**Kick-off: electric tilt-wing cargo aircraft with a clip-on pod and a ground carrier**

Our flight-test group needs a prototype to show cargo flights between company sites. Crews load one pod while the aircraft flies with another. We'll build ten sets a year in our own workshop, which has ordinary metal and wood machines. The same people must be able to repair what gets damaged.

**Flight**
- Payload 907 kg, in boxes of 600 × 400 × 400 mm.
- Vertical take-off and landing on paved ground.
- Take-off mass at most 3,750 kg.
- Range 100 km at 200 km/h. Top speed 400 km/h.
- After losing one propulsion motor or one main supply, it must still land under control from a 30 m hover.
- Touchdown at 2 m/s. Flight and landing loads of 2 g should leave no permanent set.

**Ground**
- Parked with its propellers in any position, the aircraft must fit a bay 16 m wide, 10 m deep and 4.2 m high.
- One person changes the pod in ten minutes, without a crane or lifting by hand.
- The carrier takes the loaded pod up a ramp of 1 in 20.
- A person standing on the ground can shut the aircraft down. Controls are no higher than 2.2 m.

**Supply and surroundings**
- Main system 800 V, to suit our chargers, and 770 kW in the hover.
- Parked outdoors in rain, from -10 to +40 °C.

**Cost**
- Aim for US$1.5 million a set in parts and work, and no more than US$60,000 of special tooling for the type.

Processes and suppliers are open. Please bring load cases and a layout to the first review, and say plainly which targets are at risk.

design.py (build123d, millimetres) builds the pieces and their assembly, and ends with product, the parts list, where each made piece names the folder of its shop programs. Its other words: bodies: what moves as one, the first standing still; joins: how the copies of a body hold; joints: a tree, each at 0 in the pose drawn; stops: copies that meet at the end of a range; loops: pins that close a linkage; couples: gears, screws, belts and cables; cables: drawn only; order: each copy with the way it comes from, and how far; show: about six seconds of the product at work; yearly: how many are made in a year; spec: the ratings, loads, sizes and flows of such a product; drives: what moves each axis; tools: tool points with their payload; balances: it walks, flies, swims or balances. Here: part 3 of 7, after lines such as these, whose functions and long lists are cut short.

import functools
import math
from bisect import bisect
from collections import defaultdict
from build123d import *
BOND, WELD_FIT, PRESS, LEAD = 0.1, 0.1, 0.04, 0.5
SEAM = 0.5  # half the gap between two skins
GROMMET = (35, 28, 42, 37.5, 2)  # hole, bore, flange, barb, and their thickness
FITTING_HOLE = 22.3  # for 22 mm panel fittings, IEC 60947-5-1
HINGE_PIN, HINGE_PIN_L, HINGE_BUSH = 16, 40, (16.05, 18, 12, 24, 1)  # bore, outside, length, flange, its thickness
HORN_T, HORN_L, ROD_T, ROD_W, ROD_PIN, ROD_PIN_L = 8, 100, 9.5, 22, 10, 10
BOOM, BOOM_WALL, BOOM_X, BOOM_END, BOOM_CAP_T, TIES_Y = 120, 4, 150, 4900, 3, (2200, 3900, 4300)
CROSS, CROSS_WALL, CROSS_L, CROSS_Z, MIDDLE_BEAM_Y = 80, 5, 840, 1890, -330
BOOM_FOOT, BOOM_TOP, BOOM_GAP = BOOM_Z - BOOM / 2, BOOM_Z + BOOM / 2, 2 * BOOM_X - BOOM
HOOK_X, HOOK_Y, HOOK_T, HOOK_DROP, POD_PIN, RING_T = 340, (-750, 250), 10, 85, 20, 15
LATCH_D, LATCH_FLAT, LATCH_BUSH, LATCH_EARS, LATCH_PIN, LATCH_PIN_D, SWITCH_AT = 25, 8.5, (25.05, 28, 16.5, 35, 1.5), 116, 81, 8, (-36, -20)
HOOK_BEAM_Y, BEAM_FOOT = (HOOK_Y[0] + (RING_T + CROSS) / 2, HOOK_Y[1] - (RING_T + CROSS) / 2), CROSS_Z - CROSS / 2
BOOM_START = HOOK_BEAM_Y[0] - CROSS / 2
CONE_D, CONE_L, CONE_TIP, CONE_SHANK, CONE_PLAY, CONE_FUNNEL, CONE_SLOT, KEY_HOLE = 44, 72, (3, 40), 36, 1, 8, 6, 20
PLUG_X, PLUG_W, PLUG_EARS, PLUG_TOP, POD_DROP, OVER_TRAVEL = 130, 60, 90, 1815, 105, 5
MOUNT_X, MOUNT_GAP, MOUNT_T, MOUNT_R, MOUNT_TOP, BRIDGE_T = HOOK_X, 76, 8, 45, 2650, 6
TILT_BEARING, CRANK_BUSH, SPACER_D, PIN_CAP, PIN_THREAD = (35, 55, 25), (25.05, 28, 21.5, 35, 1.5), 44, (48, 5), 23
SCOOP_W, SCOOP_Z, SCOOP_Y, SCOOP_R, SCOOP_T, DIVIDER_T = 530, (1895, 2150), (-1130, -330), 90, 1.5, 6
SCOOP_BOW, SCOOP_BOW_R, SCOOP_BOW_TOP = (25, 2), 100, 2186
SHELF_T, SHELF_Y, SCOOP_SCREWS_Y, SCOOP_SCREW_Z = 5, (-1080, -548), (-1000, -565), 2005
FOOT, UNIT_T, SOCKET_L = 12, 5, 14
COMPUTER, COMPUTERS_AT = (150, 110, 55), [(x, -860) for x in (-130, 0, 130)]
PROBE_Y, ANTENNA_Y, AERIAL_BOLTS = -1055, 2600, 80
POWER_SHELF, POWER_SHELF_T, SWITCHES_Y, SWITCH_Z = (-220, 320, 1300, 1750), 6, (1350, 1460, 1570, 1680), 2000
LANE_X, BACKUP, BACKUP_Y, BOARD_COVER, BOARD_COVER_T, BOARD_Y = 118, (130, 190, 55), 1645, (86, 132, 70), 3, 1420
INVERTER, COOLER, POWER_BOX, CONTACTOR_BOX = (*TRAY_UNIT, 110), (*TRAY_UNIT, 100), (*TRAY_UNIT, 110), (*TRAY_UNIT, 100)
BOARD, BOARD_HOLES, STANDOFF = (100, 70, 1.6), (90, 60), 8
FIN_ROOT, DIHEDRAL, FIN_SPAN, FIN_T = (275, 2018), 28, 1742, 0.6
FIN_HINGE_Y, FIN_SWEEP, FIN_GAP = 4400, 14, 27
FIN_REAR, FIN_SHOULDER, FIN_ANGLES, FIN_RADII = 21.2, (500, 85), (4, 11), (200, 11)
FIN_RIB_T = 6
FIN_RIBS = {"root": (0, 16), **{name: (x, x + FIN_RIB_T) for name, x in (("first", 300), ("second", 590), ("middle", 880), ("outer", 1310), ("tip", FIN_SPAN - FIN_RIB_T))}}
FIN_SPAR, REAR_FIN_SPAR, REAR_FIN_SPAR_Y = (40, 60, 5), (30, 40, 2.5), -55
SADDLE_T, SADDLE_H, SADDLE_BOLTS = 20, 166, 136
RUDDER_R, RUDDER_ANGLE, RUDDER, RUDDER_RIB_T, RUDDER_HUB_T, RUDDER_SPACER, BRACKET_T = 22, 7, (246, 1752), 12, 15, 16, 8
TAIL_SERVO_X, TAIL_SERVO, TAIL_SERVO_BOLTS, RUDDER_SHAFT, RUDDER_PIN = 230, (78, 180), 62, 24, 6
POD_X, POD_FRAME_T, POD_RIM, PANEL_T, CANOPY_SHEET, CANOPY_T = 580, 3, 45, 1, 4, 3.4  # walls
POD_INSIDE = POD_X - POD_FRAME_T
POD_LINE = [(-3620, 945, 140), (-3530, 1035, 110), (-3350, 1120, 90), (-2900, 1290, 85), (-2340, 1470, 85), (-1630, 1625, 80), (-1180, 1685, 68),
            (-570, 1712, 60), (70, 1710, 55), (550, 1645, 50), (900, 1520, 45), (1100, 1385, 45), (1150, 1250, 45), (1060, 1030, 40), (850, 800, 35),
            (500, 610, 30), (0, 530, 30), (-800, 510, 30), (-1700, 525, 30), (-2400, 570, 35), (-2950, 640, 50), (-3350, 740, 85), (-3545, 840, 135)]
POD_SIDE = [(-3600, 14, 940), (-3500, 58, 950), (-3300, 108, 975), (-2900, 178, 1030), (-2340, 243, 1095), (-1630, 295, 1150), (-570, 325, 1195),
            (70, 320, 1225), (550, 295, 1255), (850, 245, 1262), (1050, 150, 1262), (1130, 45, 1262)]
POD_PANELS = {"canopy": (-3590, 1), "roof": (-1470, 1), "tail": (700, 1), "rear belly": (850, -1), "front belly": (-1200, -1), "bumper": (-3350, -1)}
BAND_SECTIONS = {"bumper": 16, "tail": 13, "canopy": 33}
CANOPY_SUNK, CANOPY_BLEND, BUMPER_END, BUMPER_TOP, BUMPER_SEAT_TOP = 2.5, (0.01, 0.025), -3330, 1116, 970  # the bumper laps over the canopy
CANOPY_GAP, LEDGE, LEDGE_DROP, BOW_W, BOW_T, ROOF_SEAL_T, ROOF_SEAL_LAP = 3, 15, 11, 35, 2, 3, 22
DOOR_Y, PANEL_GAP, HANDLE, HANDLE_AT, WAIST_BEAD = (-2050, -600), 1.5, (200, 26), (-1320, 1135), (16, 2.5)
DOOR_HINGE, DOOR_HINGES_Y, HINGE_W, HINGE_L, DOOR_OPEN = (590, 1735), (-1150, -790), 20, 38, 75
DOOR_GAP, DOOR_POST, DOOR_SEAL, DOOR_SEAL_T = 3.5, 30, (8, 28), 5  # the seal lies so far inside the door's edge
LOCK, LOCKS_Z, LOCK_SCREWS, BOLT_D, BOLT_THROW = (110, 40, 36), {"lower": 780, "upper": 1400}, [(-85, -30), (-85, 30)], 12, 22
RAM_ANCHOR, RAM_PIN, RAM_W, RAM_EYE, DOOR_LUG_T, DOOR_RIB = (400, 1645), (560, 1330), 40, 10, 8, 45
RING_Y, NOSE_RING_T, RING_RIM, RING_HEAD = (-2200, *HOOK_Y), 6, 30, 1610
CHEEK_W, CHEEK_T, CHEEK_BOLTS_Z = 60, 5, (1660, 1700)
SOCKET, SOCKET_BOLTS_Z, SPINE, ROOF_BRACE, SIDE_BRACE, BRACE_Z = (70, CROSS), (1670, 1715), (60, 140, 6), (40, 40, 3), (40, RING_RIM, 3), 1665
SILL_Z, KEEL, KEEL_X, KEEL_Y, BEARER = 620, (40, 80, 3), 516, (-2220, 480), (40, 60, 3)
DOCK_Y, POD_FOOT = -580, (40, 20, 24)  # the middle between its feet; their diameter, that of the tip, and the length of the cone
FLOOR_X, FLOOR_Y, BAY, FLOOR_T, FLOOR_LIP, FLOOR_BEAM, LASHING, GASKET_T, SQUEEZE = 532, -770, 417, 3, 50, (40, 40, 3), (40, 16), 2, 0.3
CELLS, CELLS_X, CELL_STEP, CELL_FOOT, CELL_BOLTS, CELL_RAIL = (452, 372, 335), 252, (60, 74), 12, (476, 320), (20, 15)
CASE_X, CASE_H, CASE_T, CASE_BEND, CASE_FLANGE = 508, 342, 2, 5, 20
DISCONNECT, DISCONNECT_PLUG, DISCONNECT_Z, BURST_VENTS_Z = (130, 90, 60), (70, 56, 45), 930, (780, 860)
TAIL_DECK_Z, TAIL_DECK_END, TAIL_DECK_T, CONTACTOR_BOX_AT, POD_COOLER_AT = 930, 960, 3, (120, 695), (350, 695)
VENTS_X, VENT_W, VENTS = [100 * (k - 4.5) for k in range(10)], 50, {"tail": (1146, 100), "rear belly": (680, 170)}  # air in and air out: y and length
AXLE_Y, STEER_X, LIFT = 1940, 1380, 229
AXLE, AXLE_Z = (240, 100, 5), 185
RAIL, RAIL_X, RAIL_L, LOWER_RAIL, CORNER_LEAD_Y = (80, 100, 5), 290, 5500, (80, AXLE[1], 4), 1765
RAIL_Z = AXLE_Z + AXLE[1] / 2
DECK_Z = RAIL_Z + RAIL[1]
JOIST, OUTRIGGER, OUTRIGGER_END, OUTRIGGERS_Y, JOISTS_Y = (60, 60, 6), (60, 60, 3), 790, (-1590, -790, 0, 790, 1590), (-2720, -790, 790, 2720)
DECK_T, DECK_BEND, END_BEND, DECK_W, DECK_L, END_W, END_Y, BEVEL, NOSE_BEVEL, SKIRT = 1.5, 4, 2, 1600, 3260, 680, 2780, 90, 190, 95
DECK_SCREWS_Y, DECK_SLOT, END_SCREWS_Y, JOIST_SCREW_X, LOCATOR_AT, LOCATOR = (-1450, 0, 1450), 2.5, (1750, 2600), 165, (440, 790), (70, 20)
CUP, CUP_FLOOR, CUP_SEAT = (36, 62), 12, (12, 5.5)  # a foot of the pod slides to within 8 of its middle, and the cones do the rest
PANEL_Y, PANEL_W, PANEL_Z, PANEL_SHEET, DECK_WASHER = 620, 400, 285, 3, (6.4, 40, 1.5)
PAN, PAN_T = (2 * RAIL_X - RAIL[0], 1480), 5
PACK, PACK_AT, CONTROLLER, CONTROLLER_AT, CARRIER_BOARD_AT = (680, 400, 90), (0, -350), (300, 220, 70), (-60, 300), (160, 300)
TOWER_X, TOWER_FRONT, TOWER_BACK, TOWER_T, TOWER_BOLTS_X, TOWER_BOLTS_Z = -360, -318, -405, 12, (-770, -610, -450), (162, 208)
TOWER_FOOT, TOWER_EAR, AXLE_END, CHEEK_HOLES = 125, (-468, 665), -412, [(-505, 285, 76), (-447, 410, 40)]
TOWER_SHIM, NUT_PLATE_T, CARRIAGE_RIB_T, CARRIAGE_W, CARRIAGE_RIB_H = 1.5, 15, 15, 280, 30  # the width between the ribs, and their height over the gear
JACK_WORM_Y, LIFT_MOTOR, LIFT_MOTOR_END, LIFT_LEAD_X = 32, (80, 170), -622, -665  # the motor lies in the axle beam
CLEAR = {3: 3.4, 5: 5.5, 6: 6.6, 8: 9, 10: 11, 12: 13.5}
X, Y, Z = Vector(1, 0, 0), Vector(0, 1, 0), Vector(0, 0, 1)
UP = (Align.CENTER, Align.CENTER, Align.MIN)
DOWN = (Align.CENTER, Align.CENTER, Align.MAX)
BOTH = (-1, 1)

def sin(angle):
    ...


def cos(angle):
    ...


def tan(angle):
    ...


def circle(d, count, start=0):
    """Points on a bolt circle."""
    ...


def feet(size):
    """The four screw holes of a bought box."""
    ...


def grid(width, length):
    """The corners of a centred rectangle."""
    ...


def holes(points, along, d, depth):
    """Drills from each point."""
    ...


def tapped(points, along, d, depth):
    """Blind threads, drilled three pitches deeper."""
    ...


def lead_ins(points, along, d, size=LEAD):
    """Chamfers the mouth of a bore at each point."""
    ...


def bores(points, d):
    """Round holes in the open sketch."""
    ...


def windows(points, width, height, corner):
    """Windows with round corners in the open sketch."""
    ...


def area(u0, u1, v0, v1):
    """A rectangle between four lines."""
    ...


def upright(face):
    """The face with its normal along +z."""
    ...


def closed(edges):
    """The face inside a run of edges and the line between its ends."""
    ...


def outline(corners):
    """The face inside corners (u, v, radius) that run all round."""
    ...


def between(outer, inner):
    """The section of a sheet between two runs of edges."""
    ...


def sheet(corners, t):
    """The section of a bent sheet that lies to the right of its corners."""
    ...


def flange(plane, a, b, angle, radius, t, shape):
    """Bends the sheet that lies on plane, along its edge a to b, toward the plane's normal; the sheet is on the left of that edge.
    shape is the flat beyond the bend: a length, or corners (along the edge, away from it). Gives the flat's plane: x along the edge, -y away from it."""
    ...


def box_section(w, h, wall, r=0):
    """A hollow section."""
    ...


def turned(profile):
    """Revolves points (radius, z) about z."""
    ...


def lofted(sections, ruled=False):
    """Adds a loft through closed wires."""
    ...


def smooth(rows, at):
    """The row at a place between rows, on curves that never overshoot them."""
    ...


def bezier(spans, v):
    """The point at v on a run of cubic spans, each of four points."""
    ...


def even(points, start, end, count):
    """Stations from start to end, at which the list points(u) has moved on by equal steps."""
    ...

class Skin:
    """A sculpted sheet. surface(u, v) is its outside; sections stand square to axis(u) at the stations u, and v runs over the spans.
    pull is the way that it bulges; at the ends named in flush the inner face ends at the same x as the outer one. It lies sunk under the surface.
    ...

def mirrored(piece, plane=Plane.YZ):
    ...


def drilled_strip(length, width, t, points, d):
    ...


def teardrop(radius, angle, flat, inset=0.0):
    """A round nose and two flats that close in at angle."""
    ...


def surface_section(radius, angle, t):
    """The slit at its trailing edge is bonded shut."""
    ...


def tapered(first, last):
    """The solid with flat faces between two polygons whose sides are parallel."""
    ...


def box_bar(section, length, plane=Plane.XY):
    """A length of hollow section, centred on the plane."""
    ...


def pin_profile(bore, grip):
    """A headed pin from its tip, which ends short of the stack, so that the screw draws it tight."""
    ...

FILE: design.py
# ---------------------------------------------------------------- pod coupling
LATCH_MIDDLE, LATCH_L = sum(HOOK_Y) / 2, HOOK_Y[1] - HOOK_Y[0] + HOOK_T - 1
LATCH_PIN_Y = MIDDLE_BEAM_Y - CROSS / 2 - LATCH_PIN


def make_latch_shaft():
    radius, end = LATCH_D / 2, LATCH_L / 2
    with BuildPart() as piece:
        Cylinder(radius, LATCH_L)
        with Locations(*[(LATCH_FLAT, 0, s * end) for s in BOTH]):
            Box(LATCH_D, LATCH_D, 2 * HOOK_T - 1, align=(Align.MIN, Align.CENTER, Align.CENTER), mode=Mode.SUBTRACT)
        for s in BOTH:
            tapped([(0, 0, s * end)], Z * -s, 10, 20)
        holes([(-radius, 0, LATCH_PIN_Y - LATCH_MIDDLE)], X, LATCH_PIN_D - PRESS, LATCH_D)
    return piece.part


def flatted_bore(d, flat):
    """The hole for a shaft with a flat toward +x, in the open sketch."""
    bores([(0, 0)], d + 0.2)
    add(area(flat + 0.1, d / 2 + 1, -d / 2, d / 2))


def make_hook():
    """x runs outward. Its toe lies square under the shaft, so that the load has no lever to open it.
    The spur on its inner side leaves the switch at 10 degrees, while the toe is still under the pin."""
    throat, toe = POD_PIN / 2 + 0.2, -HOOK_DROP - POD_PIN / 2
    with BuildPart() as piece:
        with BuildSketch(Plane.XZ):
            add(outline([(42, toe - 24, 24), (-26, toe - 16, 8), (-26, toe, 3), (throat, toe, POD_PIN / 2), (throat, -42, 15), (-40, -32, 6), (-48, -17, 4), (-28, -9, 5),
                         (-28, 28, 25), (28, 28, 25), (42, -25, 30)]))
            flatted_bore(LATCH_D, LATCH_FLAT)
        extrude(amount=HOOK_T / 2, both=True)
    return piece.part


def make_guide_cone():
    """Its shank bears in both walls of the beam."""
    shank = [(r, -z) for r, z in pin_profile(CONE_SHANK, CROSS)[:3]]
    with BuildPart() as piece:
        turned([(0, shank[0][1]), *shank, (CONE_D / 2, 0), (CONE_D / 2, -CONE_TIP[1]), (CONE_TIP[0], -CONE_L), (0, -CONE_L)])
        tapped([(0, 0, shank[0][1])], -Z, 10, PIN_THREAD)
    return piece.part


# ---------------------------------------------------------------- avionics bay
def shifted(points, at):
    return [(u + at[0], v + at[1]) for u, v in points]


def crosswise(size, at):
    """The screw holes of a box that stands with its width along y."""
    return shifted([(v, u) for u, v in feet(size)], at)


SHELF_TOP, SHELF_X = BOOM_TOP + SHELF_T, SCOOP_W / 2 - SCOOP_T
SCOOP_SCREWS = {s: [(s * SCOOP_W / 2, y, SCOOP_SCREW_Z) for y in SCOOP_SCREWS_Y] for s in BOTH}


def make_avionics_shelf():
    low, bend = SCOOP_SCREW_Z - 18, 2.5 * SHELF_T
    with BuildPart() as piece:
        section = sheet([(-SHELF_X, low, 0), (-SHELF_X, SHELF_TOP, bend), (SHELF_X, SHELF_TOP, bend), (SHELF_X, low, 0)], SHELF_T)
        extrude(Plane.XZ.offset(-SHELF_Y[1]) * section, SHELF_Y[1] - SHELF_Y[0])
        screws = [p for at in COMPUTERS_AT for p in crosswise(COMPUTER, at)] + [p for x, _ in COMPUTERS_AT[::2] for p in shifted(circle(AERIAL_BOLTS, 2), (x, PROBE_Y))]
        holes([(u, v, SHELF_TOP) for u, v in screws], -Z, 5, SHELF_T)
        holes([(0, HOOK_BEAM_Y[0], SHELF_TOP)], -Z, KEY_HOLE, SHELF_T)  # for the guide cone's screw
        for s in BOTH:
            holes(SCOOP_SCREWS[s], X * -s, 5, SCOOP_T + SHELF_T)
    return piece.part


POWER_TOP = BOOM_TOP + POWER_SHELF_T


def make_power_shelf():
    """It lies on the booms behind the pod; its flange carries the switches, within reach from the ground."""
    x0, x1, y0, y1 = POWER_SHELF
    with BuildPart() as piece:
        extrude(Plane.XZ.offset(-y1) * sheet([(x0, POWER_TOP, 0), (x1, POWER_TOP, 2.5 * POWER_SHELF_T), (x1, SWITCH_Z - 35, 0)], POWER_SHELF_T), y1 - y0)
        for s in BOTH:
            holes(at_height(crosswise(BACKUP, (s * LANE_X, BACKUP_Y)) + shifted(feet(BOARD_COVER), (s * LANE_X, BOARD_Y)), POWER_TOP), -Z, 5, POWER_SHELF_T)
            holes(at_height(shifted(grid(*BOARD_HOLES[::-1]), (s * LANE_X, BOARD_Y)), POWER_TOP), -Z, 3, POWER_SHELF_T)
        holes([(x1, y, SWITCH_Z) for y in SWITCHES_Y], -X, FITTING_HOLE, POWER_SHELF_T)
    return piece.part


COVER_HOLE = (0, -BOARD_COVER[1] / 2, 42)


def make_board_cover():
    width, length, height = BOARD_COVER
    with BuildPart() as piece:
        with BuildSketch():
            RectangleRounded(width + 4 * FOOT - 4, length, 8)
            bores(feet(BOARD_COVER), CLEAR[5])
        extrude(amount=UNIT_T)
        for wall, mode in ((0, Mode.ADD), (BOARD_COVER_T, Mode.SUBTRACT)):
            with BuildSketch():
                RectangleRounded(width - 2 * wall, length - 2 * wall, 8 - wall)
            extrude(amount=height - wall, mode=mode)
        holes([COVER_HOLE], Y, GROMMET[0], BOARD_COVER_T)
    return piece.part


def make_scoop():
    """Its seam lies underneath; behind the mouth it is cut back to sit over the frame."""
    x, (low, high) = SCOOP_W / 2, SCOOP_Z
    corners = [(-0.25, low, 0), (-x, low, SCOOP_R), (-x, high, SCOOP_R), (x, high, SCOOP_R), (x, low, SCOOP_R), (0.25, low, 0)]
    with BuildPart() as piece:
        extrude(Plane.XZ.offset(-SCOOP_Y[1]) * sheet(corners, SCOOP_T), SCOOP_Y[1] - SCOOP_Y[0])
        extrude(Plane.YZ * area(BOOM_START - 7, 0, 0, low + SCOOP_R + 5), SCOOP_W, both=True, mode=Mode.SUBTRACT)
        for s in BOTH:
            holes(SCOOP_SCREWS[s], X * -s, CLEAR[5], SCOOP_T)
    return piece.part


def make_scoop_divider():
    with BuildPart() as piece:
        Box(DIVIDER_T, SHELF_Y[0] - SCOOP_Y[0] - 2, SCOOP_Z[1] - SCOOP_Z[0] - 2 * SCOOP_T, align=(Align.CENTER, Align.MIN, Align.MIN))
    return piece.part


def make_scoop_bow():
    """It stands on the middle beam, and frames the scoop's rear edge."""
    d, wall = SCOOP_BOW
    with BuildPart() as piece:
        with BuildLine(Plane.XZ) as path:
            FilletPolyline((-MOUNT_X, BOOM_FOOT), (-MOUNT_X, SCOOP_BOW_TOP), (MOUNT_X, SCOOP_BOW_TOP), (MOUNT_X, BOOM_FOOT), radius=SCOOP_BOW_R)
        with BuildSketch(Plane((-MOUNT_X, 0, BOOM_FOOT))) as tube:
            Circle(d / 2)
            bores([(0, 0)], d - 2 * wall)
        sweep(tube.sketch, path.line)
    return piece.part


# ---------------------------------------------------------------- V-tail
FIN_LINE = Pos(0, FIN_HINGE_Y, 0) * Rot(0, 0, FIN_SWEEP)  # x runs along the hinge

def fin_corners(x):
    """The fin's sharp section at x, as (y, z): rear edge, shoulder, nose, and back along the other face."""
    hinge = FIN_HINGE_Y + x * tan(FIN_SWEEP)
    shoulder = FIN_SHOULDER[0] + (FIN_SHOULDER[1] - FIN_SHOULDER[0]) * x / FIN_SPAN
    thick = FIN_REAR + (shoulder - FIN_GAP) * tan(FIN_ANGLES[0])
    side = [(hinge - FIN_GAP, FIN_REAR), (hinge - shoulder, thick)]
    return [*side, (hinge - shoulder - thick / tan(FIN_ANGLES[1]), 0), *[(y, -z) for y, z in side[::-1]]]


@functools.cache
def fin_body(inset):
    """The fin as a solid, less inset all round but at its ends and its rear."""
    root, tip = ([Vector(x, y, z) for y, z in fin_corners(x)] for x in (0, FIN_SPAN))
    with BuildPart() as body:
        add(tapered(root, tip))
        for k in range(4):
            normal = (root[k + 1] - root[k]).cross(tip[k] - root[k]).normalized()
            normal *= math.copysign(1, normal.Z * (1.5 - k))
            if inset:
                split(bisect_by=Plane(root[k] - normal * inset, z_dir=normal), keep=Keep.BOTTOM)
        folds = lambda: body.edges().filter_by(lambda edge: edge.length > FIN_SPAN - 1).sort_by(Axis.Y)
        fillet(folds()[1:3], FIN_RADII[0] - inset)
        fillet(folds()[0], FIN_RADII[1] - inset)
    return body.part


def make_fin_skin():
    with BuildPart() as piece:
        add(fin_body(0))
        add(fin_body(FIN_T), mode=Mode.SUBTRACT)
        with BuildSketch():  # notches for the root rib's ears and the servo
            add([area(-1, FIN_RIBS["root"][1] + 1, y - 28, y + 24) for y in SADDLES_Y])
            add(FIN_LINE * area(-20, TAIL_SERVO_X + BRACKET_T + 30, -35, 0))
        extrude(amount=100, both=True, mode=Mode.SUBTRACT)
    return piece.part


def fin_rib_outline(name):
    """What lies inside the skin at both faces of a rib."""
    planes = [Plane.YZ.offset(x - 0.01 * k) for k, x in zip(BOTH, FIN_RIBS[name])]
    inner, outer = (upright(plane.to_local_coords(fin_body(FIN_T + BOND).intersect(plane).faces()[0])) for plane in planes)
    return upright(inner.intersect(outer).faces()[0])


SADDLES_Y = TIES_Y[1:]


def make_fin_root_rib():
    """Its four ears are bolted to the saddles."""
    with BuildPart() as piece:
        with BuildSketch(Plane.YZ):
            add(fin_rib_outline("root"))
            with Locations(*[(y, 0) for y in SADDLES_Y]):
                RectangleRounded(44, SADDLE_H, 12)
            bores([(y, s * SADDLE_BOLTS / 2) for y in SADDLES_Y for s in BOTH], CLEAR[10])
            bores([(sum(SADDLES_Y) / 2, 0)], 50)
        extrude(amount=FIN_RIBS["root"][1])
    return piece.part


def fin_rib(name):
    """It ends at the rear spar; the main spar passes through those inside the middle one."""
    x0, x1 = FIN_RIBS[name]
    end, (spar_y, half) = FIN_HINGE_Y + x0 * tan(FIN_SWEEP) + (REAR_FIN_SPAR_Y - REAR_FIN_SPAR[0] / 2) / cos(FIN_SWEEP), fin_corners((x0 + x1) / 2)[1]
    with BuildPart() as piece:
        with BuildSketch(Plane.YZ):
            add(fin_rib_outline(name))
            add(area(end, 6000, -60, 60), mode=Mode.SUBTRACT)
            windows([((spar_y + end) / 2 + 10, 0)], end - spar_y - 60, round(0.6 * half), 8)
            if x0 < FIN_RIBS["middle"][0]:
                with Locations((spar_y, 0)):
                    Rectangle(FIN_SPAR[0] / cos(FIN_SPAR_SWEEP) + FIN_RIB_T * tan(FIN_SPAR_SWEEP) + 2 * WELD_FIT, FIN_SPAR[1] + WELD_FIT, mode=Mode.SUBTRACT)
        extrude(amount=FIN_RIB_T)
    return piece.part


def make_fin_first_rib():
    return fin_rib("first")


def make_fin_second_rib():
    return fin_rib("second")


def make_fin_middle_rib():
    return fin_rib("middle")


def make_fin_outer_rib():
    return fin_rib("outer")


def make_fin_tip_rib():
    x0, x1 = FIN_RIBS["tip"]
    with BuildPart() as piece:
        extrude(Plane.YZ * fin_rib_outline("tip"), x1 - x0)
    return piece.part


def raked(section, length, angle):
    """A length of hollow section along x, both ends cut at an angle."""
    with BuildPart() as piece:
        extrude(Plane.YZ.offset(-100) * section, length + 200)
        for x, keep in ((0, Keep.TOP), (length, Keep.BOTTOM)):
            split(bisect_by=Plane((x, 0, 0), z_dir=(cos(angle), -sin(angle), 0)), keep=keep)
    return piece.part


FIN_SPAR_ENDS = [Vector(x, fin_corners(x)[1][0]) for x in (FIN_RIBS["root"][1], FIN_RIBS["middle"][0])]
FIN_SPAR_SWEEP = X.get_angle(FIN_SPAR_ENDS[1] - FIN_SPAR_ENDS[0])
REAR_FIN_SPAR_L = (FIN_RIBS["tip"][0] - FIN_RIBS["root"][1]) / cos(FIN_SWEEP)


def make_fin_spar():
    return raked(box_section(*FIN_SPAR), (FIN_SPAR_ENDS[1] - FIN_SPAR_ENDS[0]).length, FIN_SPAR_SWEEP)


def rear_fin_section():
    """A hollow extrusion whose flanks lie against the skin."""
    half, wall = REAR_FIN_SPAR[0] / 2, REAR_FIN_SPAR[2]
    high = lambda u: FIN_REAR - FIN_T - BOND - ((REAR_FIN_SPAR_Y + u) / cos(FIN_SWEEP) + FIN_GAP) * tan(FIN_ANGLES[0])
    with BuildSketch() as section:
        for less, mode in ((0, Mode.ADD), (wall, Mode.SUBTRACT)):
            side = [(half - less, high(half) - less), (0, high(0) - less), (less - half, high(0) - less)]
            Polygon(*side, *[(u, -v) for u, v in side[::-1]], align=None, mode=mode)
    return section.sketch


def make_rear_fin_spar():
    return raked(rear_fin_section(), REAR_FIN_SPAR_L, FIN_SWEEP)


def make_fin_saddle():
    """Drawn in the fin's x and z; it sits on the boom's corner."""
    local = lambda x, z: ((x - FIN_ROOT[0]) * cos(DIHEDRAL) + (z - FIN_ROOT[1]) * sin(DIHEDRAL), (z - FIN_ROOT[1]) * cos(DIHEDRAL) - (x - FIN_ROOT[0]) * sin(DIHEDRAL))
    side = BOOM_X + BOOM / 2
    with BuildPart() as piece:
        with BuildSketch(Plane.XZ):
            Polygon(local(side, BOOM_FOOT), (0, -SADDLE_H / 2 - 12), (0, SADDLE_H / 2), (-40, SADDLE_H / 2), local(BOOM_X, BOOM_TOP), local(side, BOOM_TOP), align=None)
        extrude(amount=SADDLE_T / 2, both=True)
        tapped([(0, 0, s * SADDLE_BOLTS / 2) for s in BOTH], -X, 10, 20)
    return piece.part


BRACKET_FOOT = REAR_FIN_SPAR_Y + REAR_FIN_SPAR[0] / 2


def make_servo_bracket():
    with BuildPart() as piece:
        with BuildSketch(Plane.YZ):
            add(area(BRACKET_FOOT, 0, -REAR_FIN_SPAR[1] / 2, REAR_FIN_SPAR[1] / 2))
            Circle(TAIL_SERVO[0] / 2)
            bores([(0, 0)], 30.4)
            bores(circle(TAIL_SERVO_BOLTS, 4, 45), CLEAR[6])
        extrude(amount=BRACKET_T)
    return piece.part


def make_rudder_bracket():
    with BuildPart() as piece:
        with BuildSketch(Plane.YZ):
            add(outline([(BRACKET_FOOT, -19, 0), (BRACKET_FOOT, 19, 0), (19, 19, 18), (19, -19, 18)]))
            bores([(0, 0)], HINGE_PIN - PRESS)
        extrude(amount=BRACKET_T)
    return piece.part


def make_rudder_skin():
    with BuildPart() as piece:
        extrude(Plane.YZ * surface_section(RUDDER_R, RUDDER_ANGLE, FIN_T), RUDDER[1] - RUDDER[0])
        Box(2 * RUDDER_HUB_T - 6, 3 * RUDDER_R, RUDDER_PIN + 2, mode=Mode.SUBTRACT)  # the cross pin goes in here
    return piece.part


def rudder_rib(t, bore, pinned=False):
    with BuildPart() as piece:
        with BuildSketch(Plane.YZ):
            add(closed(teardrop(RUDDER_R, RUDDER_ANGLE, 150, FIN_T + BOND)))
            bores([(0, 0)], bore)
        extrude(amount=t)
        lead_ins([(0 if pinned else t, 0, 0)], X if pinned else -X, bore)
        if pinned:
            holes([(t / 2, -RUDDER_R, 0)], Y, RUDDER_PIN - PRESS / 2, 2 * RUDDER_R)
    return piece.part


def make_rudder_root_rib():
    """A cross pin, reamed in with the servo's shaft, drives it without play."""
    return rudder_rib(RUDDER_HUB_T, RUDDER_SHAFT, pinned=True)


def make_rudder_rib():
    return rudder_rib(RUDDER_RIB_T, HINGE_BUSH[1])


# ---------------------------------------------------------------- pod
@functools.cache
def pod_seam():
    """Points along the seam, as rows: the share of its length, y, z and the crown."""
    loop = Edge.make_spline([(0, y, z) for y, z, _ in POD_LINE], periodic=True)
    crowns = [(loop.param_at_point((0, y, z)) % 1 if k else 0, crown) for k, (y, z, crown) in enumerate(POD_LINE)]
    crowns = [(u + lap, crown) for lap in (-1, 0, 1) for u, crown in crowns]
    points = [loop @ (k / 400) for k in range(400)]
    return [(k / 400, points[k % 400].Y, points[k % 400].Z, *smooth(crowns, k / 400)) for k in range(-100, 500)]


def seam_point(u):
    return Vector(0, *smooth(pod_seam(), u)[:2])


def seam_normal(u):
    return X.cross(seam_point(u + 0.001) - seam_point(u - 0.001)).normalized()


@functools.cache
def seam_run(side):
    """The upper (1) or lower (-1) run of the seam, as rows: y, z and the share of its length."""
    rows = [(y, z, u) for u, y, z, _ in pod_seam() if -0.02 < u < 1.02]
    tail = rows.index(max(rows))
    nose = rows.index(min(rows[:tail]))
    return rows[nose:tail + 1] if side > 0 else rows[rows.index(min(rows[tail:]), tail):tail - 1:-1]


def seam_z(y, side):
    return smooth(seam_run(side), y)[0]


@functools.cache
def panel_ends(name):
    """The shares of the seam's length between which a panel lies."""
    marks = [smooth(seam_run(side), y)[1] for y, side in (*POD_PANELS.values(), (BUMPER_END, 1))]
    k, lap = list(POD_PANELS).index(name), name == "bumper"
    gap = 3e-5 if lap else 5e-6  # the bumper is bonded, the others are welded
    return marks[k] - lap + gap, marks[k + 1] - gap


@functools.cache
def panel_plane(name):
    """Where a panel lies: y along its chord, z the way that it bulges."""
    a, b = (seam_point(u) for u in panel_ends(name))
    return Plane((a + b) / 2, X, X.cross(b - a))


def crown_way(u):
    """The way that the section across the pod is crowned. Over the canopy all sections are parallel."""
    start, end = panel_ends("canopy")
    share = min(max(1 - max((start - u) / CANOPY_BLEND[0], (u - end) / CANOPY_BLEND[1]), 0), 1)
    share = share * share * (3 - 2 * share)
    return (seam_normal(u) * (1 - share) + panel_plane("canopy").z_dir * share).normalized()


# What lies under the surface: its panel, its wall, its depth, and the gap round it
LAYERS = {"canopy": ("canopy", CANOPY_T, CANOPY_SUNK, CANOPY_GAP), "glazing bed": ("canopy", LEDGE_DROP + 1, CANOPY_SUNK + CANOPY_T, CANOPY_GAP),
          "bumper seat": ("bumper", PANEL_T, PANEL_T + 2 * BOND, 0)}


def band_skin(name):
    """A panel between the side frames, in its own plane; its stations count in ten thousandths of the seam, about a millimetre each."""
    panel, wall, sunk, gap = LAYERS.get(name, (name, PANEL_T, 0, 0))
    plane, (start, end) = panel_plane(panel), panel_ends(panel)

    def surface(u, v):
        share = (2 * v - 1) * (1 - gap / POD_INSIDE)
        return plane.to_local_coords(seam_point(u / 1e4) + X * ((POD_INSIDE - BOND) * share) + crown_way(u / 1e4) * (smooth(pod_seam(), u / 1e4)[2] * (1 - share ** 2)))

    axis = lambda u: X.cross(surface(u, 0.5) - (surface(u, 0) + surface(u, 1)) / 2).normalized()
    stations = even(lambda u: [surface(u, v) for v in (0, 0.5, 1)], 1e4 * start + gap, 1e4 * end - gap, BAND_SECTIONS.get(panel, 7))
    return Skin(surface, axis, stations, 1, Z, wall, (0, 1), sunk)


def nose_panel(name, top):
    with BuildPart() as piece:
        lofted(band_skin(name).wires())
        split(bisect_by=Plane(panel_plane("bumper").location.inverse() * Pos(0, 0, top)), keep=Keep.BOTTOM)
    return piece.part


def make_bumper():
    return nose_panel("bumper", BUMPER_TOP)


def make_bumper_seat():
    """The bumper is bonded to it once the canopy is in."""
    return nose_panel("bumper seat", BUMPER_SEAT_TOP)


def make_canopy():
    with BuildPart() as piece:
        lofted(band_skin("canopy").wires())
    return piece.part


def make_canopy_bow():
    """It stiffens the roof's front edge, and closes the step down to the canopy's ledge."""
    skin = band_skin("roof")
    start = skin.stations[0]
    outer, inner = (skin.section(start, depth)[0] for depth in (PANEL_T + 0.4, BOW_W))
    with BuildPart() as piece:
        extrude(between([outer], [inner]), BOW_T, dir=-skin.axis(start))
    return piece.part


POD_FEET = shifted(grid(2 * LOCATOR_AT[0], 2 * LOCATOR_AT[1]), (0, DOCK_Y))
HANGER_T, HANGERS = RING_T + 2 * CHEEK_T, [(s * HOOK_X, y) for y in HOOK_Y for s in BOTH]
SOCKETS = [*[(0, y) for y in HOOK_BEAM_Y], *[(s * PLUG_X, HOOK_BEAM_Y[1]) for s in BOTH]]
# Openings: x, y, width and length
WINDOWS = {"roof": [*[(*p, CHEEK_W + 8, HANGER_T + 12) for p in HANGERS], *[(*p, SOCKET[0] + 8, SOCKET[1] + 12) for p in SOCKETS]],
           "front belly": [(x, y, POD_FOOT[0] + 8, POD_FOOT[0] + 12) for x, y in POD_FEET if y < DOCK_Y],
           **{name: [(x, y, VENT_W, length) for x in VENTS_X] for name, (y, length) in VENTS.items()}}
WINDOWS["rear belly"] += [(x, y, POD_FOOT[0] + 8, POD_FOOT[0] + 24) for x, y in POD_FEET if y > DOCK_Y]


def panel_windows(name):
    """Middle, width and length of each opening of a panel, in its own plane."""
    height = lambda y: 1750 if name == "roof" else seam_z(y, -1) - 15
    return [(x, panel_plane(name).to_local_coords(Vector(x, y, height(y))).Y, w, l) for x, y, w, l in WINDOWS[name]]


def open_panel(name):
    with BuildPart() as piece:
        lofted(band_skin(name).wires())
        with BuildSketch():
            for x, y, w, l in panel_windows(name):
                with Locations((x, y)):
                    RectangleRounded(w, l, 4)
        extrude(amount=500, both=True, mode=Mode.SUBTRACT)
    return piece.part


def make_roof():
    return open_panel("roof")


def make_tail_panel():
    return open_panel("tail")


def make_rear_belly():
    return open_panel("rear belly")


def make_front_belly():
    return open_panel("front belly")


def ledge(top, way):
    """A bar under the canopy's edge, cut from plate along the curve of that edge."""
    with BuildPart() as piece:
        extrude(between([Pos(0, 0, -LEDGE_DROP) * top], [Pos(0, 0, -LEDGE_DROP - LEDGE) * top]), LEDGE, dir=way)
    return piece.part


def canopy_point(share, x):
    """A point of the surface over the canopy, from its front (0) to its rear (1)."""
    start, end = panel_ends("canopy")
    u = start + share * (end - start)
    return panel_plane("canopy").to_local_coords(seam_point(u)) + Vector(x, 0, smooth(pod_seam(), u)[2] * (1 - (x / POD_INSIDE) ** 2))


def make_side_ledge():
    return ledge(Edge.make_spline([canopy_point(k / 40, POD_INSIDE) - X * (POD_INSIDE + LEDGE / 2) for k in range(41)]), X)


def cross_ledge(share):
    a, crown, b = (canopy_point(share, k * (POD_INSIDE - LEDGE)) for k in (-1, 0, 1))
    return ledge(Edge.make_bezier(a, crown * 2 - (a + b) / 2, b), Y * (1 - 2 * share))


def make_front_ledge():
    return cross_ledge(0)


def make_rear_ledge():
    return cross_ledge(1)


SIDE_LEDGES = [Pos(s * (POD_INSIDE - LEDGE / 2), 0, 0) for s in BOTH]


def make_glazing_bed():
    """At 4 thick or more it lets the acrylic grow by 2 at each end. The adhesive that fills the gap round the canopy is left out"""
    ledges = [make_front_ledge(), make_rear_ledge(), *[place * make_side_ledge() for place in SIDE_LEDGES]]
    with BuildPart() as piece:
        lofted(band_skin("glazing bed").wires())
        Box(2 * (POD_INSIDE - LEDGE) + 1, 2 * (canopy_point(1, 0).Y - LEDGE) + 1, 1000, mode=Mode.SUBTRACT)
        add(ledges, mode=Mode.SUBTRACT)
    return piece.part


def roof_seal(width, length, bridge=0):
    """A collar that lies tight round what stands out through the roof."""
    with BuildPart() as piece:
        with BuildSketch():
            RectangleRounded(width + 2 * ROOF_SEAL_LAP, length + 2 * ROOF_SEAL_LAP, ROOF_SEAL_LAP)
            Rectangle(width, length, mode=Mode.SUBTRACT)
            if bridge:
                Rectangle(width, bridge)
        extrude(amount=ROOF_SEAL_T)
    return piece.part


def make_hanger_seal():
    return roof_seal(CHEEK_W, HANGER_T, RING_T)


def make_socket_seal():
    return roof_seal(*SOCKET)


def on_roof(x, y):
    """The place of a seal."""
    skin, plane, u, v = band_skin("roof"), panel_plane("roof"), 1e4 * smooth(seam_run(1), y)[1], (1 + x / POD_INSIDE) / 2
    point = plane.from_local_coords(skin.surface(u, v))
    normal = plane.from_local_coords(skin.normal(u, v) * skin.side) - plane.origin
    return Plane((x, y, point.Z - normal.Y * (y - point.Y) / normal.Z - ROOF_SEAL_T / 6), Y.cross(normal), normal).location


DOOR_X = POD_X + DOOR_GAP + POD_FRAME_T
SIDE_PANELS = {"nose": (POD_SIDE[0][0], DOOR_Y[0] - PANEL_GAP, 11), "door": (DOOR_Y[0] + PANEL_GAP, DOOR_Y[1] - PANEL_GAP, 4), "rear": (DOOR_Y[1] + PANEL_GAP, POD_SIDE[-1][0], 12)}


def side_skin(name):
    def surface(y, v):
        (bulge, waist), top, bottom = smooth(POD_SIDE, y), seam_z(y, 1), seam_z(y, -1)
        edge, x, high, low = (DOOR_X if name == "door" else POD_X) + BOND, POD_X + bulge, top - waist, waist - bottom
        bead = [(x - WAIST_BEAD[1] * (abs(k) < 2), y, waist - k * WAIST_BEAD[0] / 6) for k in range(-3, 4)]
        return bezier([[(edge, y, top), (POD_X + 0.45 * bulge, y, top - 0.2 * high), (x, y, waist + 0.5 * high), bead[0]], bead[:4], bead[3:],
                       [bead[-1], (x, y, waist - 0.4 * low), (POD_X + 0.55 * bulge, y, bottom + 0.16 * low), (edge, y, bottom)]], v)

    return Skin(surface, lambda y: Y, even(lambda y: [surface(y, v) for v in (0, 2, 4)], *SIDE_PANELS[name]), 4, X, PANEL_T, flush=(0, 4))


@functools.cache
def side_panel(name):
    with BuildPart() as piece:
        lofted(side_skin(name).wires())
        if name == "door":
            with BuildSketch(Plane.YZ):
                with Locations(HANDLE_AT):
                    SlotOverall(*HANDLE)
            extrude(amount=1000, mode=Mode.SUBTRACT)
    return piece.part


def make_port_nose_side():
    return side_panel("nose")


def make_port_door():
    return side_panel("door")


def make_port_rear_side():
    return side_panel("rear")


def make_starboard_nose_side():
    return mirrored(side_panel("nose"))


def make_starboard_door():
    return mirrored(side_panel("door"))


def make_starboard_rear_side():
    return mirrored(side_panel("rear"))


def former_y(name, end):
    return SIDE_PANELS[name][end > 0] - end * PANEL_T / 2


def side_former(name, end):
    """It closes a side panel's front (-1) or rear (1) end."""
    y = former_y(name, end)
    with BuildPart() as piece:
        extrude(Pos(0, -y, 0) * closed(side_skin(name).section(y, PANEL_T + 2 * WELD_FIT)), PANEL_T / 2, both=True)
    return piece.part


def make_nose_side_former():
    return side_former("nose", 1)


def make_rear_side_former():
    return side_former("rear", -1)


def make_front_door_former():
    return side_former("door", -1)


def make_rear_door_former():
    return side_former("door", 1)


@functools.cache
def seam_face(inset):
    points = [seam_point(k / 100) - seam_normal(k / 100) * inset for k in range(100)]
    if inset > 0:
        points = [p for p in points if -3450 < p.Y]
    return upright(Face(Wire([Edge.make_spline([(p.Y, p.Z) for p in points], periodic=True)])))


def frame_window(y0, y1, rim):
    return seam_face(rim).intersect(area(y0, y1, 0, 2000)).faces()[0]


def make_side_frame():
    with BuildPart() as piece:
        with BuildSketch(Plane.YZ):
            add(seam_face(-1))
            add([area(y - HINGE_L, y, 1670, DOOR_HINGE[1] + HINGE_W / 2) for y in DOOR_HINGES_Y])
            posts = [-3300, RING_Y[0] - 30, DOOR_Y[0] + DOOR_POST, RING_Y[1] - RING_T / 2, DOOR_Y[1] + DOOR_POST, RING_Y[2] - 30, RING_Y[2] + 30, 1000]
            add([frame_window(y0, y1, POD_RIM) for y0, y1 in zip(posts[::2], posts[1::2])], mode=Mode.SUBTRACT)
            bores([p for z in LOCKS_Z.values() for p in shifted(LOCK_SCREWS, (posts[2], z))], 5)
        extrude(amount=POD_FRAME_T / 2, both=True)
    return piece.part


RAM_Y = RING_Y[1] - RING_T / 2 - RAM_W / 2 - 0.1


def make_door_frame():
    with BuildPart() as piece:
        with BuildSketch(Plane.YZ):
            add(frame_window(DOOR_Y[0] + PANEL_GAP, DOOR_Y[1] - PANEL_GAP, -1))
            add([area(y + 1, y + HINGE_L + 1, 1670, DOOR_HINGE[1] - HINGE_W / 2) for y in DOOR_HINGES_Y])
            add([frame_window(DOOR_Y[0] + 50, RAM_Y - 40, POD_RIM), frame_window(RAM_Y + 20, DOOR_Y[1] - 40, POD_RIM)], mode=Mode.SUBTRACT)
        extrude(amount=POD_FRAME_T / 2, both=True)
    return piece.part


def make_door_seal():
    """The shut door squeezes it by 30%."""
    with BuildPart() as piece:
        with BuildSketch(Plane.YZ):
            for inset, mode in zip(DOOR_SEAL, (Mode.ADD, Mode.SUBTRACT)):
                add(frame_window(DOOR_Y[0] + inset, DOOR_Y[1] - inset, inset), mode=mode)
        extrude(amount=DOOR_SEAL_T / 2, both=True)
    return piece.part


def knuckle(d):
    with BuildPart() as piece:
        Box(HINGE_W, HINGE_W, HINGE_L, align=UP)
        holes([(0, 0, 0)], Z, d, HINGE_L)
    return piece.part


def make_frame_knuckle():
    return knuckle(8)


def make_door_knuckle():
    return knuckle(ROD_PIN + 0.2)


def door_tab(x, d):
    """It stands on the inside of the door's frame, with its hole at x."""
    foot = POD_X + DOOR_GAP - x
    with BuildPart() as piece:
        with BuildSketch(Plane.XZ):
            add(outline([(foot, 35, 0), (foot, -35, 0), (-d / 2 - 9, -12, 10), (-d / 2 - 9, 12, 10)]))
            bores([(0, 0)], d)
        extrude(amount=DOOR_LUG_T / 2, both=True)
    return piece.part


def make_door_lug():
    return door_tab(RAM_PIN[0], 8)


def make_door_strike():
    return door_tab(POD_INSIDE - LOCK[2] / 2, BOLT_D + 0.6)


DOOR_LUG_Y = RAM_Y + RAM_EYE / 2 + 0.1


def make_door_rib():
    """It stiffens the frame between the rear hinge and the ram's lug."""
    low, high = seam_z(DOOR_LUG_Y, -1) + 10, seam_z(DOOR_LUG_Y, 1) - 10
    with BuildPart() as piece:
        with BuildSketch(Plane.XZ):
            add(outline([(0, low, 0), (0, high, 0), (DOOR_RIB, high - 70, 40), (DOOR_RIB, low + 70, 40)]))
        extrude(amount=POD_FRAME_T / 2, both=True)
    return piece.part


def ring_frame(y, t, bolts=(), taps=()):
    """It follows the roof and the belly, and carries the keels on its sill."""
    crowned = {}
    for side in BOTH:
        u = smooth(seam_run(side), y)[1]
        edge = seam_z(y, side) - side * (4 + t * abs(seam_normal(u).Y) + (LEDGE_DROP + LEDGE + 2) * (side > 0 and y < POD_PANELS["roof"][0]))
        crowned[side] = [(-POD_INSIDE, edge), (0, edge + side * (smooth(pod_seam(), u)[2] - 3)), (POD_INSIDE, edge)]
    head, x = min(crowned[1][0][1] - 50, RING_HEAD), POD_INSIDE - RING_RIM
    with BuildPart() as piece:
        with BuildSketch(Plane.XZ):
            with BuildLine():
                for side, end in ((-1, 0), (1, 2)):
                    ThreePointArc(*crowned[side])
                    Line(crowned[-1][end], crowned[1][end])
            make_face()
            add(outline([(-x, SILL_Z, 10), (-x, head, 60), (x, head, 60), (x, SILL_Z, 10)]), mode=Mode.SUBTRACT)
            for points, d in ((bolts, CLEAR[10]), (taps, 8)):
                if points:
                    bores(points, d)
        extrude(amount=t / 2, both=True)
    return piece.part


HANGER_BOLTS = [(s * HOOK_X, z) for s in BOTH for z in CHEEK_BOLTS_Z]


def make_nose_ring():
    return ring_frame(RING_Y[0], NOSE_RING_T)


def make_front_ring():
    return ring_frame(RING_Y[1], RING_T, HANGER_BOLTS, [(s * RAM_ANCHOR[0], RAM_ANCHOR[1]) for s in BOTH])


def make_rear_ring():
    return ring_frame(RING_Y[2], RING_T, HANGER_BOLTS + [(s * PLUG_X, z) for s in BOTH for z in SOCKET_BOLTS_Z])


POD_PIN_Z, SOCKET_TOP = CROSS_Z - HOOK_DROP, BEAM_FOOT - OVER_TRAVEL


def make_hanger_cheek():
    low, high = CHEEK_BOLTS_Z[0] - 20, POD_PIN_Z + CHEEK_W / 2
    with BuildPart() as piece:
        with BuildSketch(Plane.XZ):
            add(outline([(s * CHEEK_W / 2, z, r) for s, z, r in ((-1, low, 8), (-1, high, 28), (1, high, 28), (1, low, 8))]))
            bores([(0, POD_PIN_Z)], POD_PIN)
            bores([(0, z) for z in CHEEK_BOLTS_Z], CLEAR[10])
        extrude(amount=CHEEK_T / 2, both=True)
    return piece.part


SOCKET_TAPS = ([(0, SOCKET[1] / 2, z) for z in SOCKET_BOLTS_Z], -Y, 10, 22)
SOCKET_BORE, SOCKET_DEPTH = CONE_D + CONE_PLAY, CONE_L + 2


def cone_socket(slot):
    """Its top stops on the beam when the pod is lifted past the hooks."""
    with BuildPart() as piece:
        with Locations((0, 0, SOCKET_TOP)):
            Box(*SOCKET, SOCKET_TOP - RING_HEAD, align=DOWN)
        with BuildSketch(Plane.XY.offset(SOCKET_TOP)):
            if slot:
                SlotCenterToCenter(slot, SOCKET_BORE, rotation=90)
            else:
                Circle(SOCKET_BORE / 2)
        extrude(amount=-SOCKET_DEPTH, mode=Mode.SUBTRACT)
        chamfer(piece.faces().sort_by(Axis.Z)[-1].inner_wires()[0].edges(), CONE_FUNNEL)
    return piece.part


def make_cone_socket():
    return cone_socket(0)


def make_slotted_socket():
    return cone_socket(CONE_SLOT)


RING_FACES = (HOOK_Y[0] + RING_T / 2, HOOK_Y[1] - RING_T / 2)
ROOF_BRACE_ENDS = Vector(SPINE[0] / 2, RING_FACES[0] + 150, BRACE_Z), Vector(POD_INSIDE, RING_FACES[1] - 45, BRACE_Z)
SIDE_BRACE_ENDS = Vector(0, RING_FACES[0], SILL_Z + 30), Vector(0, RING_FACES[1], RING_HEAD)


def brace_cut(ends, square):
    """The length of a brace, and the angle of its ends, which lie square to a direction."""
    return (ends[1] - ends[0]).length, square.get_angle(ends[1] - ends[0])


def make_spine():
    """Spine and braces lead 2.5 g fore and aft from the keels to the front cone, and leave the rings unbent."""
    with BuildPart() as piece:
        box_bar(SPINE, HOOK_BEAM_Y[1] - HOOK_BEAM_Y[0] - SOCKET[1], Plane.XZ)
    return piece.part


def make_roof_brace():
    return raked(box_section(*ROOF_BRACE), *brace_cut(ROOF_BRACE_ENDS, X))


def make_side_brace():
    return raked(box_section(*SIDE_BRACE), *brace_cut(SIDE_BRACE_ENDS, Y))


KEEL_TOP = SILL_Z + KEEL[1]
BEARER_PITCH = 2 * LOCATOR_AT[1] / 5  # two of the bearers stand on the feet
BEARERS_Y = [*[DOCK_Y + (k + 0.5) * BEARER_PITCH for k in (-5, *range(-3, 3))], KEEL_Y[1] - BEARER[0] / 2]
POD_FOOT_Z = DECK_Z + DECK_T + CUP_FLOOR + POD_DROP
POD_FOOT_L = KEEL_TOP - BEARER[1] - POD_FOOT_Z


def make_keel():
    with BuildPart() as piece:
        box_bar(KEEL, KEEL_Y[1] - KEEL_Y[0], Plane.XZ)
    return piece.part


def make_bearer():
    with BuildPart() as piece:
        box_bar(BEARER, 2 * KEEL_X - KEEL[0], Plane.YZ)
    return piece.part


def make_pod_foot():
    d, tip, cone = POD_FOOT
    with BuildPart() as piece:
        turned([(0, 0), (tip / 2, 0), (d / 2, cone), (d / 2, POD_FOOT_L), (0, POD_FOOT_L)])
    return piece.part


CASE_INSIDE, CASE_FLOOR, CASE_TOP = CASE_X - CASE_T, KEEL_TOP + CASE_T, KEEL_TOP + CASE_H
FLOOR_TOP, CASE_L = CASE_TOP + GASKET_T - SQUEEZE + FLOOR_T, 6 * BAY + FLOOR_BEAM[0] + 2 * CASE_T
BAYS_Y, CASE_END = [FLOOR_Y + (k - 2.5) * BAY for k in range(6)], FLOOR_Y + CASE_L / 2
FLOOR_SCREWS = [(310 * (i - 1.5), k * (BAY - FLOOR_BEAM[0] / 4)) for i in range(4) for k in (-1, 0, 1)]
DISCONNECT_SCREWS, CELL_SEAT = grid(DISCONNECT[0] - 24, DISCONNECT[1] - 24), CASE_FLOOR + CELL_RAIL[1]
LANES_Z = TAIL_DECK_Z + COOLER[2] / 2


def lanes():
    """x of minus, sense lead, plus, and the two hoses; they run straight from module to module, and on into the contactor box and the cooler."""
    return [CONTACTOR_BOX_AT[0] + k * socket_pitch(CONTACTOR_BOX) for k in (-1, 0, 1)] + [POD_COOLER_AT[0] + k * socket_pitch(COOLER) for k in BOTH]


def make_battery_case():
    side = [(CASE_X + CASE_FLANGE, CASE_TOP - CASE_T, 0), (CASE_X, CASE_TOP - CASE_T, CASE_BEND), (CASE_X, KEEL_TOP, CASE_BEND + CASE_T)]
    with BuildPart() as piece:
        extrude(Plane.XZ * sheet(side + [(-x, z, r) for x, z, r in side[::-1]], CASE_T), CASE_L / 2, both=True)
        with BuildSketch(Plane((0, BAYS_Y[1] - FLOOR_Y, DISCONNECT_Z), Y, X)):
            RectangleRounded(DISCONNECT_PLUG[0] + 1, DISCONNECT_PLUG[1] + 1, 8)
            with Locations(*DISCONNECT_SCREWS):
                Circle(CLEAR[5] / 2)
        extrude(amount=CASE_X, both=True, mode=Mode.SUBTRACT)
    return piece.part


def case_wall(rear):
    with BuildPart() as piece:
        with BuildSketch(Plane.XZ):
            add(outline([(s * CASE_INSIDE, z, r) for s, z, r in ((-1, CASE_FLOOR, CASE_BEND), (-1, CASE_TOP, 0), (1, CASE_TOP, 0), (1, CASE_FLOOR, CASE_BEND))]))
            if rear:
                bores([(s * x, LANES_Z) for s in BOTH for x in lanes()], GROMMET[0])
                bores([(0, z) for z in BURST_VENTS_Z], FITTING_HOLE)
        extrude(amount=CASE_T / 2, both=True)
    return piece.part


def make_front_case_wall():
    return case_wall(False)


def make_rear_case_wall():
    return case_wall(True)


def make_battery_rail():
    return drilled_strip(4 * BAY - 50, *CELL_RAIL, [((k - 1.5) * BAY + s * CELL_BOLTS[1] / 2, 0) for k in range(4) for s in BOTH], 8)


def floor_beam(shared):
    """It lies under the middle of a floor panel, or is shared by two."""
    with BuildPart() as piece:
        box_bar(FLOOR_BEAM, 2 * CASE_INSIDE, Plane.YZ)
        holes([(x, y - BAY * round(y / BAY), FLOOR_BEAM[1] / 2) for x, y in FLOOR_SCREWS if bool(y) == shared], -Z, 5, FLOOR_BEAM[2])
    return piece.part


def make_floor_beam():
    return floor_beam(False)


def make_seam_beam():
    return floor_beam(True)


def make_floor_gasket():
    with BuildPart() as piece:
        with BuildSketch():
            Rectangle(2 * (CASE_X + CASE_FLANGE) - 6, 2 * BAY)
            windows(circle(BAY, 2, 90), 2 * CASE_INSIDE, BAY - FLOOR_BEAM[0], 5)
            bores(FLOOR_SCREWS, CLEAR[5])
        extrude(amount=GASKET_T)
    return piece.part


def make_pod_floor():
    """One of three panels that shut the battery in; the slots in its lips take the cargo's straps. The rated load, spread over all three, brings 40 MPa to sheet and beams."""
    with BuildPart() as piece:
        corners = [(s * FLOOR_X, z, r) for s, z, r in ((-1, -FLOOR_LIP, 0), (-1, 0, 2 * FLOOR_T), (1, 0, 2 * FLOOR_T), (1, -FLOOR_LIP, 0))]
        extrude(Plane.XZ * sheet(corners, FLOOR_T), BAY - SEAM, both=True)
        holes(at_height(FLOOR_SCREWS, 0), -Z, CLEAR[5], FLOOR_T)
        with BuildSketch(Plane.YZ):
            with Locations(*[((k - 1.5) * BAY / 2, -FLOOR_LIP / 2) for k in range(4)]):
                SlotOverall(*LASHING)
        extrude(amount=FLOOR_X, both=True, mode=Mode.SUBTRACT)
    return piece.part


def make_tail_deck():
    """It parts the tail's inlets from the belly's outlets, so that the air must go through the coolers."""
    with BuildPart() as piece:
        with BuildSketch():
            add(area(-POD_INSIDE, POD_INSIDE, CASE_END, TAIL_DECK_END))
            for s in BOTH:
                windows([(s * POD_COOLER_AT[0], POD_COOLER_AT[1])], COOLER[1] - 24, COOLER[0] - 16, 10)
                for size, (x, y) in ((COOLER, POD_COOLER_AT), (CONTACTOR_BOX, CONTACTOR_BOX_AT)):
                    bores(crosswise(size, (s * x, y)), 5)
        extrude(amount=-TAIL_DECK_T)
    return piece.part

# ---------------------------------------------------------------- carrier: chassis and deck
AXLE_L, RAIL_GAP, OUTRIGGER_L = 2 * (STEER_X + AXLE_END), 2 * RAIL_X - RAIL[0], OUTRIGGER_END - RAIL_X - RAIL[0] / 2
BUTTONS_Y = (PANEL_Y + 80, PANEL_Y - 20, PANEL_Y - 120)  # stop button, key switch, charging socket
COVER_SCREWS_Y = [*DECK_SCREWS_Y, *[s * y for s in BOTH for y in END_SCREWS_Y]]


def make_axle_beam():
    """Each corner is held by six M12 in each wall."""
    with BuildPart() as piece:
        box_bar(AXLE, AXLE_L, Plane.YZ)
        holes([(s * (STEER_X + x), -AXLE[0] / 2, z - AXLE_Z) for s in BOTH for x in TOWER_BOLTS_X for z in TOWER_BOLTS_Z], Y, CLEAR[12], AXLE[0])
        holes([(s * (STEER_X + LIFT_LEAD_X), s * JACK_WORM_Y, AXLE[1] / 2) for s in BOTH], -Z, GROMMET[0], AXLE[2])
    return piece.part


TOWER_HOLES = [(x - TOWER_BOLTS_X[1], z - AXLE_Z) for x in TOWER_BOLTS_X for z in TOWER_BOLTS_Z]


def tower_plate(t, d):
    pitch, rows = TOWER_HOLES[-1]
    with BuildPart() as piece:
        with BuildSketch():
            RectangleRounded(2 * pitch + 36, 2 * rows + 32, 6)
            windows(circle(pitch, 2), pitch - 36, 2 * rows + 8, 10)
            bores(TOWER_HOLES, d)
        extrude(amount=t)
    return piece.part


def make_axle_nut_plate():
    return tower_plate(NUT_PLATE_T, 12)


def make_tower_shim():
    """Drawn at its nominal thickness; the gauge is picked to fill the gap that is found."""
    return tower_plate(TOWER_SHIM, CLEAR[12])


def make_rail():
    with BuildPart() as piece:
        box_bar(RAIL, RAIL_L, Plane.XZ)
        holes([(0, y, RAIL[1] / 2) for y in COVER_SCREWS_Y], -Z, 6, RAIL[2])
        holes([(-RAIL[0] / 2, y, PANEL_Z - RAIL_Z - RAIL[1] / 2) for y in BUTTONS_Y], X, GROMMET[0], RAIL[0])
    return piece.part


def make_lower_rail():
    """It doubles the rail's depth between the axles: the loaded pod gives 64 MPa."""
    with BuildPart() as piece:
        box_bar(LOWER_RAIL, 2 * AXLE_Y - AXLE[0], Plane.XZ)
        holes([(-LOWER_RAIL[0] / 2, s * CORNER_LEAD_Y, 0) for s in BOTH], X, GROMMET[0], LOWER_RAIL[0])
    return piece.part


def make_joist():
    with BuildPart() as piece:
        box_bar(JOIST, RAIL_GAP, Plane.YZ)
        holes([(s * JOIST_SCREW_X, 0, JOIST[1] / 2) for s in BOTH], -Z, 6, JOIST[2])
    return piece.part


def outrigger(locator):
    with BuildPart() as piece:
        box_bar(JOIST if locator else OUTRIGGER, OUTRIGGER_L, Plane.YZ)
        if locator:
            holes([(LOCATOR_AT[0] - OUTRIGGER_END + OUTRIGGER_L / 2, 0, JOIST[1] / 2)], -Z, 6, JOIST[2])
    return piece.part


def make_outrigger():
    return outrigger(False)


def make_locator_outrigger():
    return outrigger(True)


def make_equipment_pan():
    with BuildPart() as piece:
        with BuildSketch():
            add(area(-PAN[0] / 2, PAN[0] / 2, -PAN[1] / 2, CONTROLLER_AT[1] + CONTROLLER[0] / 2 + 3 * FOOT))
            windows(shifted(circle(PACK[0] / 2, 2, 90), PACK_AT), PACK[1] - 100, PACK[0] / 2 - 80, 30)
            bores(crosswise(PACK, PACK_AT) + crosswise(CONTROLLER, CONTROLLER_AT), 5)
            bores(shifted(grid(*BOARD_HOLES), CARRIER_BOARD_AT), 3)
        extrude(amount=-PAN_T)
    return piece.part


DECK_UNDER = Plane.XY.offset(DECK_T).rotated((180, 0, 0))  # seen from below, the way that the bevels fold
BEVEL_L = BEVEL * math.sqrt(2) - 4
LOCATORS = grid(2 * LOCATOR_AT[0], 2 * LOCATOR_AT[1])
JOIST_SCREWS = [(s * JOIST_SCREW_X, y) for s in BOTH for y in JOISTS_Y]


def make_deck():
    x, y, slope = DECK_W / 2, DECK_L / 2, BEVEL_L - (DECK_BEND - END_BEND) * math.sqrt(2)
    with BuildPart() as piece:
        with BuildSketch():
            Rectangle(DECK_W, DECK_L)
            bores([(s * RAIL_X, DECK_SCREWS_Y[1]) for s in BOTH] + LOCATORS + [p for p in JOIST_SCREWS if abs(p[1]) < y], CLEAR[6])
            with Locations(*[(s * RAIL_X, v) for s in BOTH for v in DECK_SCREWS_Y[::2]]):
                SlotCenterToCenter(DECK_SLOT, CLEAR[6], rotation=90, mode=Mode.SUBTRACT)
        extrude(amount=DECK_T)
        for s in BOTH:
            bevel = flange(DECK_UNDER, (s * x, -s * y), (s * x, s * y), 45, DECK_BEND, DECK_T, slope)
            flange(bevel, (0, -slope), (DECK_L, -slope), 45, DECK_BEND, DECK_T, SKIRT)
            if s < 0:  # the window over the controls
                extrude(bevel * area(y + PANEL_Y - PANEL_W / 2, y + PANEL_Y + PANEL_W / 2, -8, 8 - slope), DECK_T, mode=Mode.SUBTRACT)
    return piece.part


def make_deck_end():
    """It closes the deck beside each corner."""
    x, low = DECK_W / 2 - 3, DECK_Z - BEVEL - SKIRT
    with BuildPart() as piece:
        with BuildSketch(Plane.XZ):
            Polygon((RAIL_X + RAIL[0] / 2, low), (x + BEVEL - 2, low), (x + BEVEL - 2, DECK_Z - BEVEL), (x, DECK_Z - 2), (RAIL_X + RAIL[0] / 2, DECK_Z - 2), align=None)
        extrude(amount=DECK_T / 2, both=True)
    return piece.part


END_START = DECK_L / 2 + 1


def make_end_cover():
    x, length, nose = END_W / 2, END_Y - END_START, math.degrees(math.atan2(BEVEL, NOSE_BEVEL))
    slope = math.hypot(BEVEL, NOSE_BEVEL) - 4
    with BuildPart() as piece:
        with BuildSketch():
            add(area(-x, x, END_START, END_Y))
            bores([(s * RAIL_X, y) for s in BOTH for y in END_SCREWS_Y] + [p for p in JOIST_SCREWS if p[1] > END_START], CLEAR[6])
        extrude(amount=DECK_T)
        flange(DECK_UNDER, (x, -END_Y), (x, -END_START), 45, END_BEND, DECK_T, [(0, 0), (length, 0), (length, BEVEL_L), (6 - NOSE_BEVEL, BEVEL_L)])
        flange(DECK_UNDER, (-x, -END_START), (-x, -END_Y), 45, END_BEND, DECK_T, [(0, 0), (length, 0), (length + NOSE_BEVEL - 6, BEVEL_L), (0, BEVEL_L)])
        ramp = flange(DECK_UNDER, (1 - x, -END_Y), (x - 1, -END_Y), nose, END_BEND, DECK_T, [(0, 0), (END_W - 2, 0), (END_W + BEVEL - 6, slope), (4 - BEVEL, slope)])
        flange(ramp, (4 - BEVEL, -slope), (END_W + BEVEL - 6, -slope), 90 - nose, END_BEND, DECK_T, SKIRT)
    return piece.part


def make_locator():
    with BuildPart() as piece:
        radius, high, head, seat = LOCATOR[0] / 2, LOCATOR[1], CUP_SEAT[0] / 2, CUP_SEAT[1]
        turned([(CLEAR[6] / 2, 0), (radius, 0), (radius, high - 1), (radius - 1, high), (CUP[1] / 2, high), (CUP[0] / 2, CUP_FLOOR), (head, CUP_FLOOR), (head, seat), (CLEAR[6] / 2, seat)])
    return piece.part


def make_control_panel():
    with BuildPart() as piece:
        with BuildSketch(Plane.YZ):
            add(area(OUTRIGGERS_Y[2] - JOIST[0] / 2, OUTRIGGERS_Y[3] + JOIST[0] / 2, RAIL_Z, DECK_Z - 2))
            bores([(y, PANEL_Z) for y in BUTTONS_Y], FITTING_HOLE)
        extrude(amount=-PANEL_SHEET)
    return piece.part
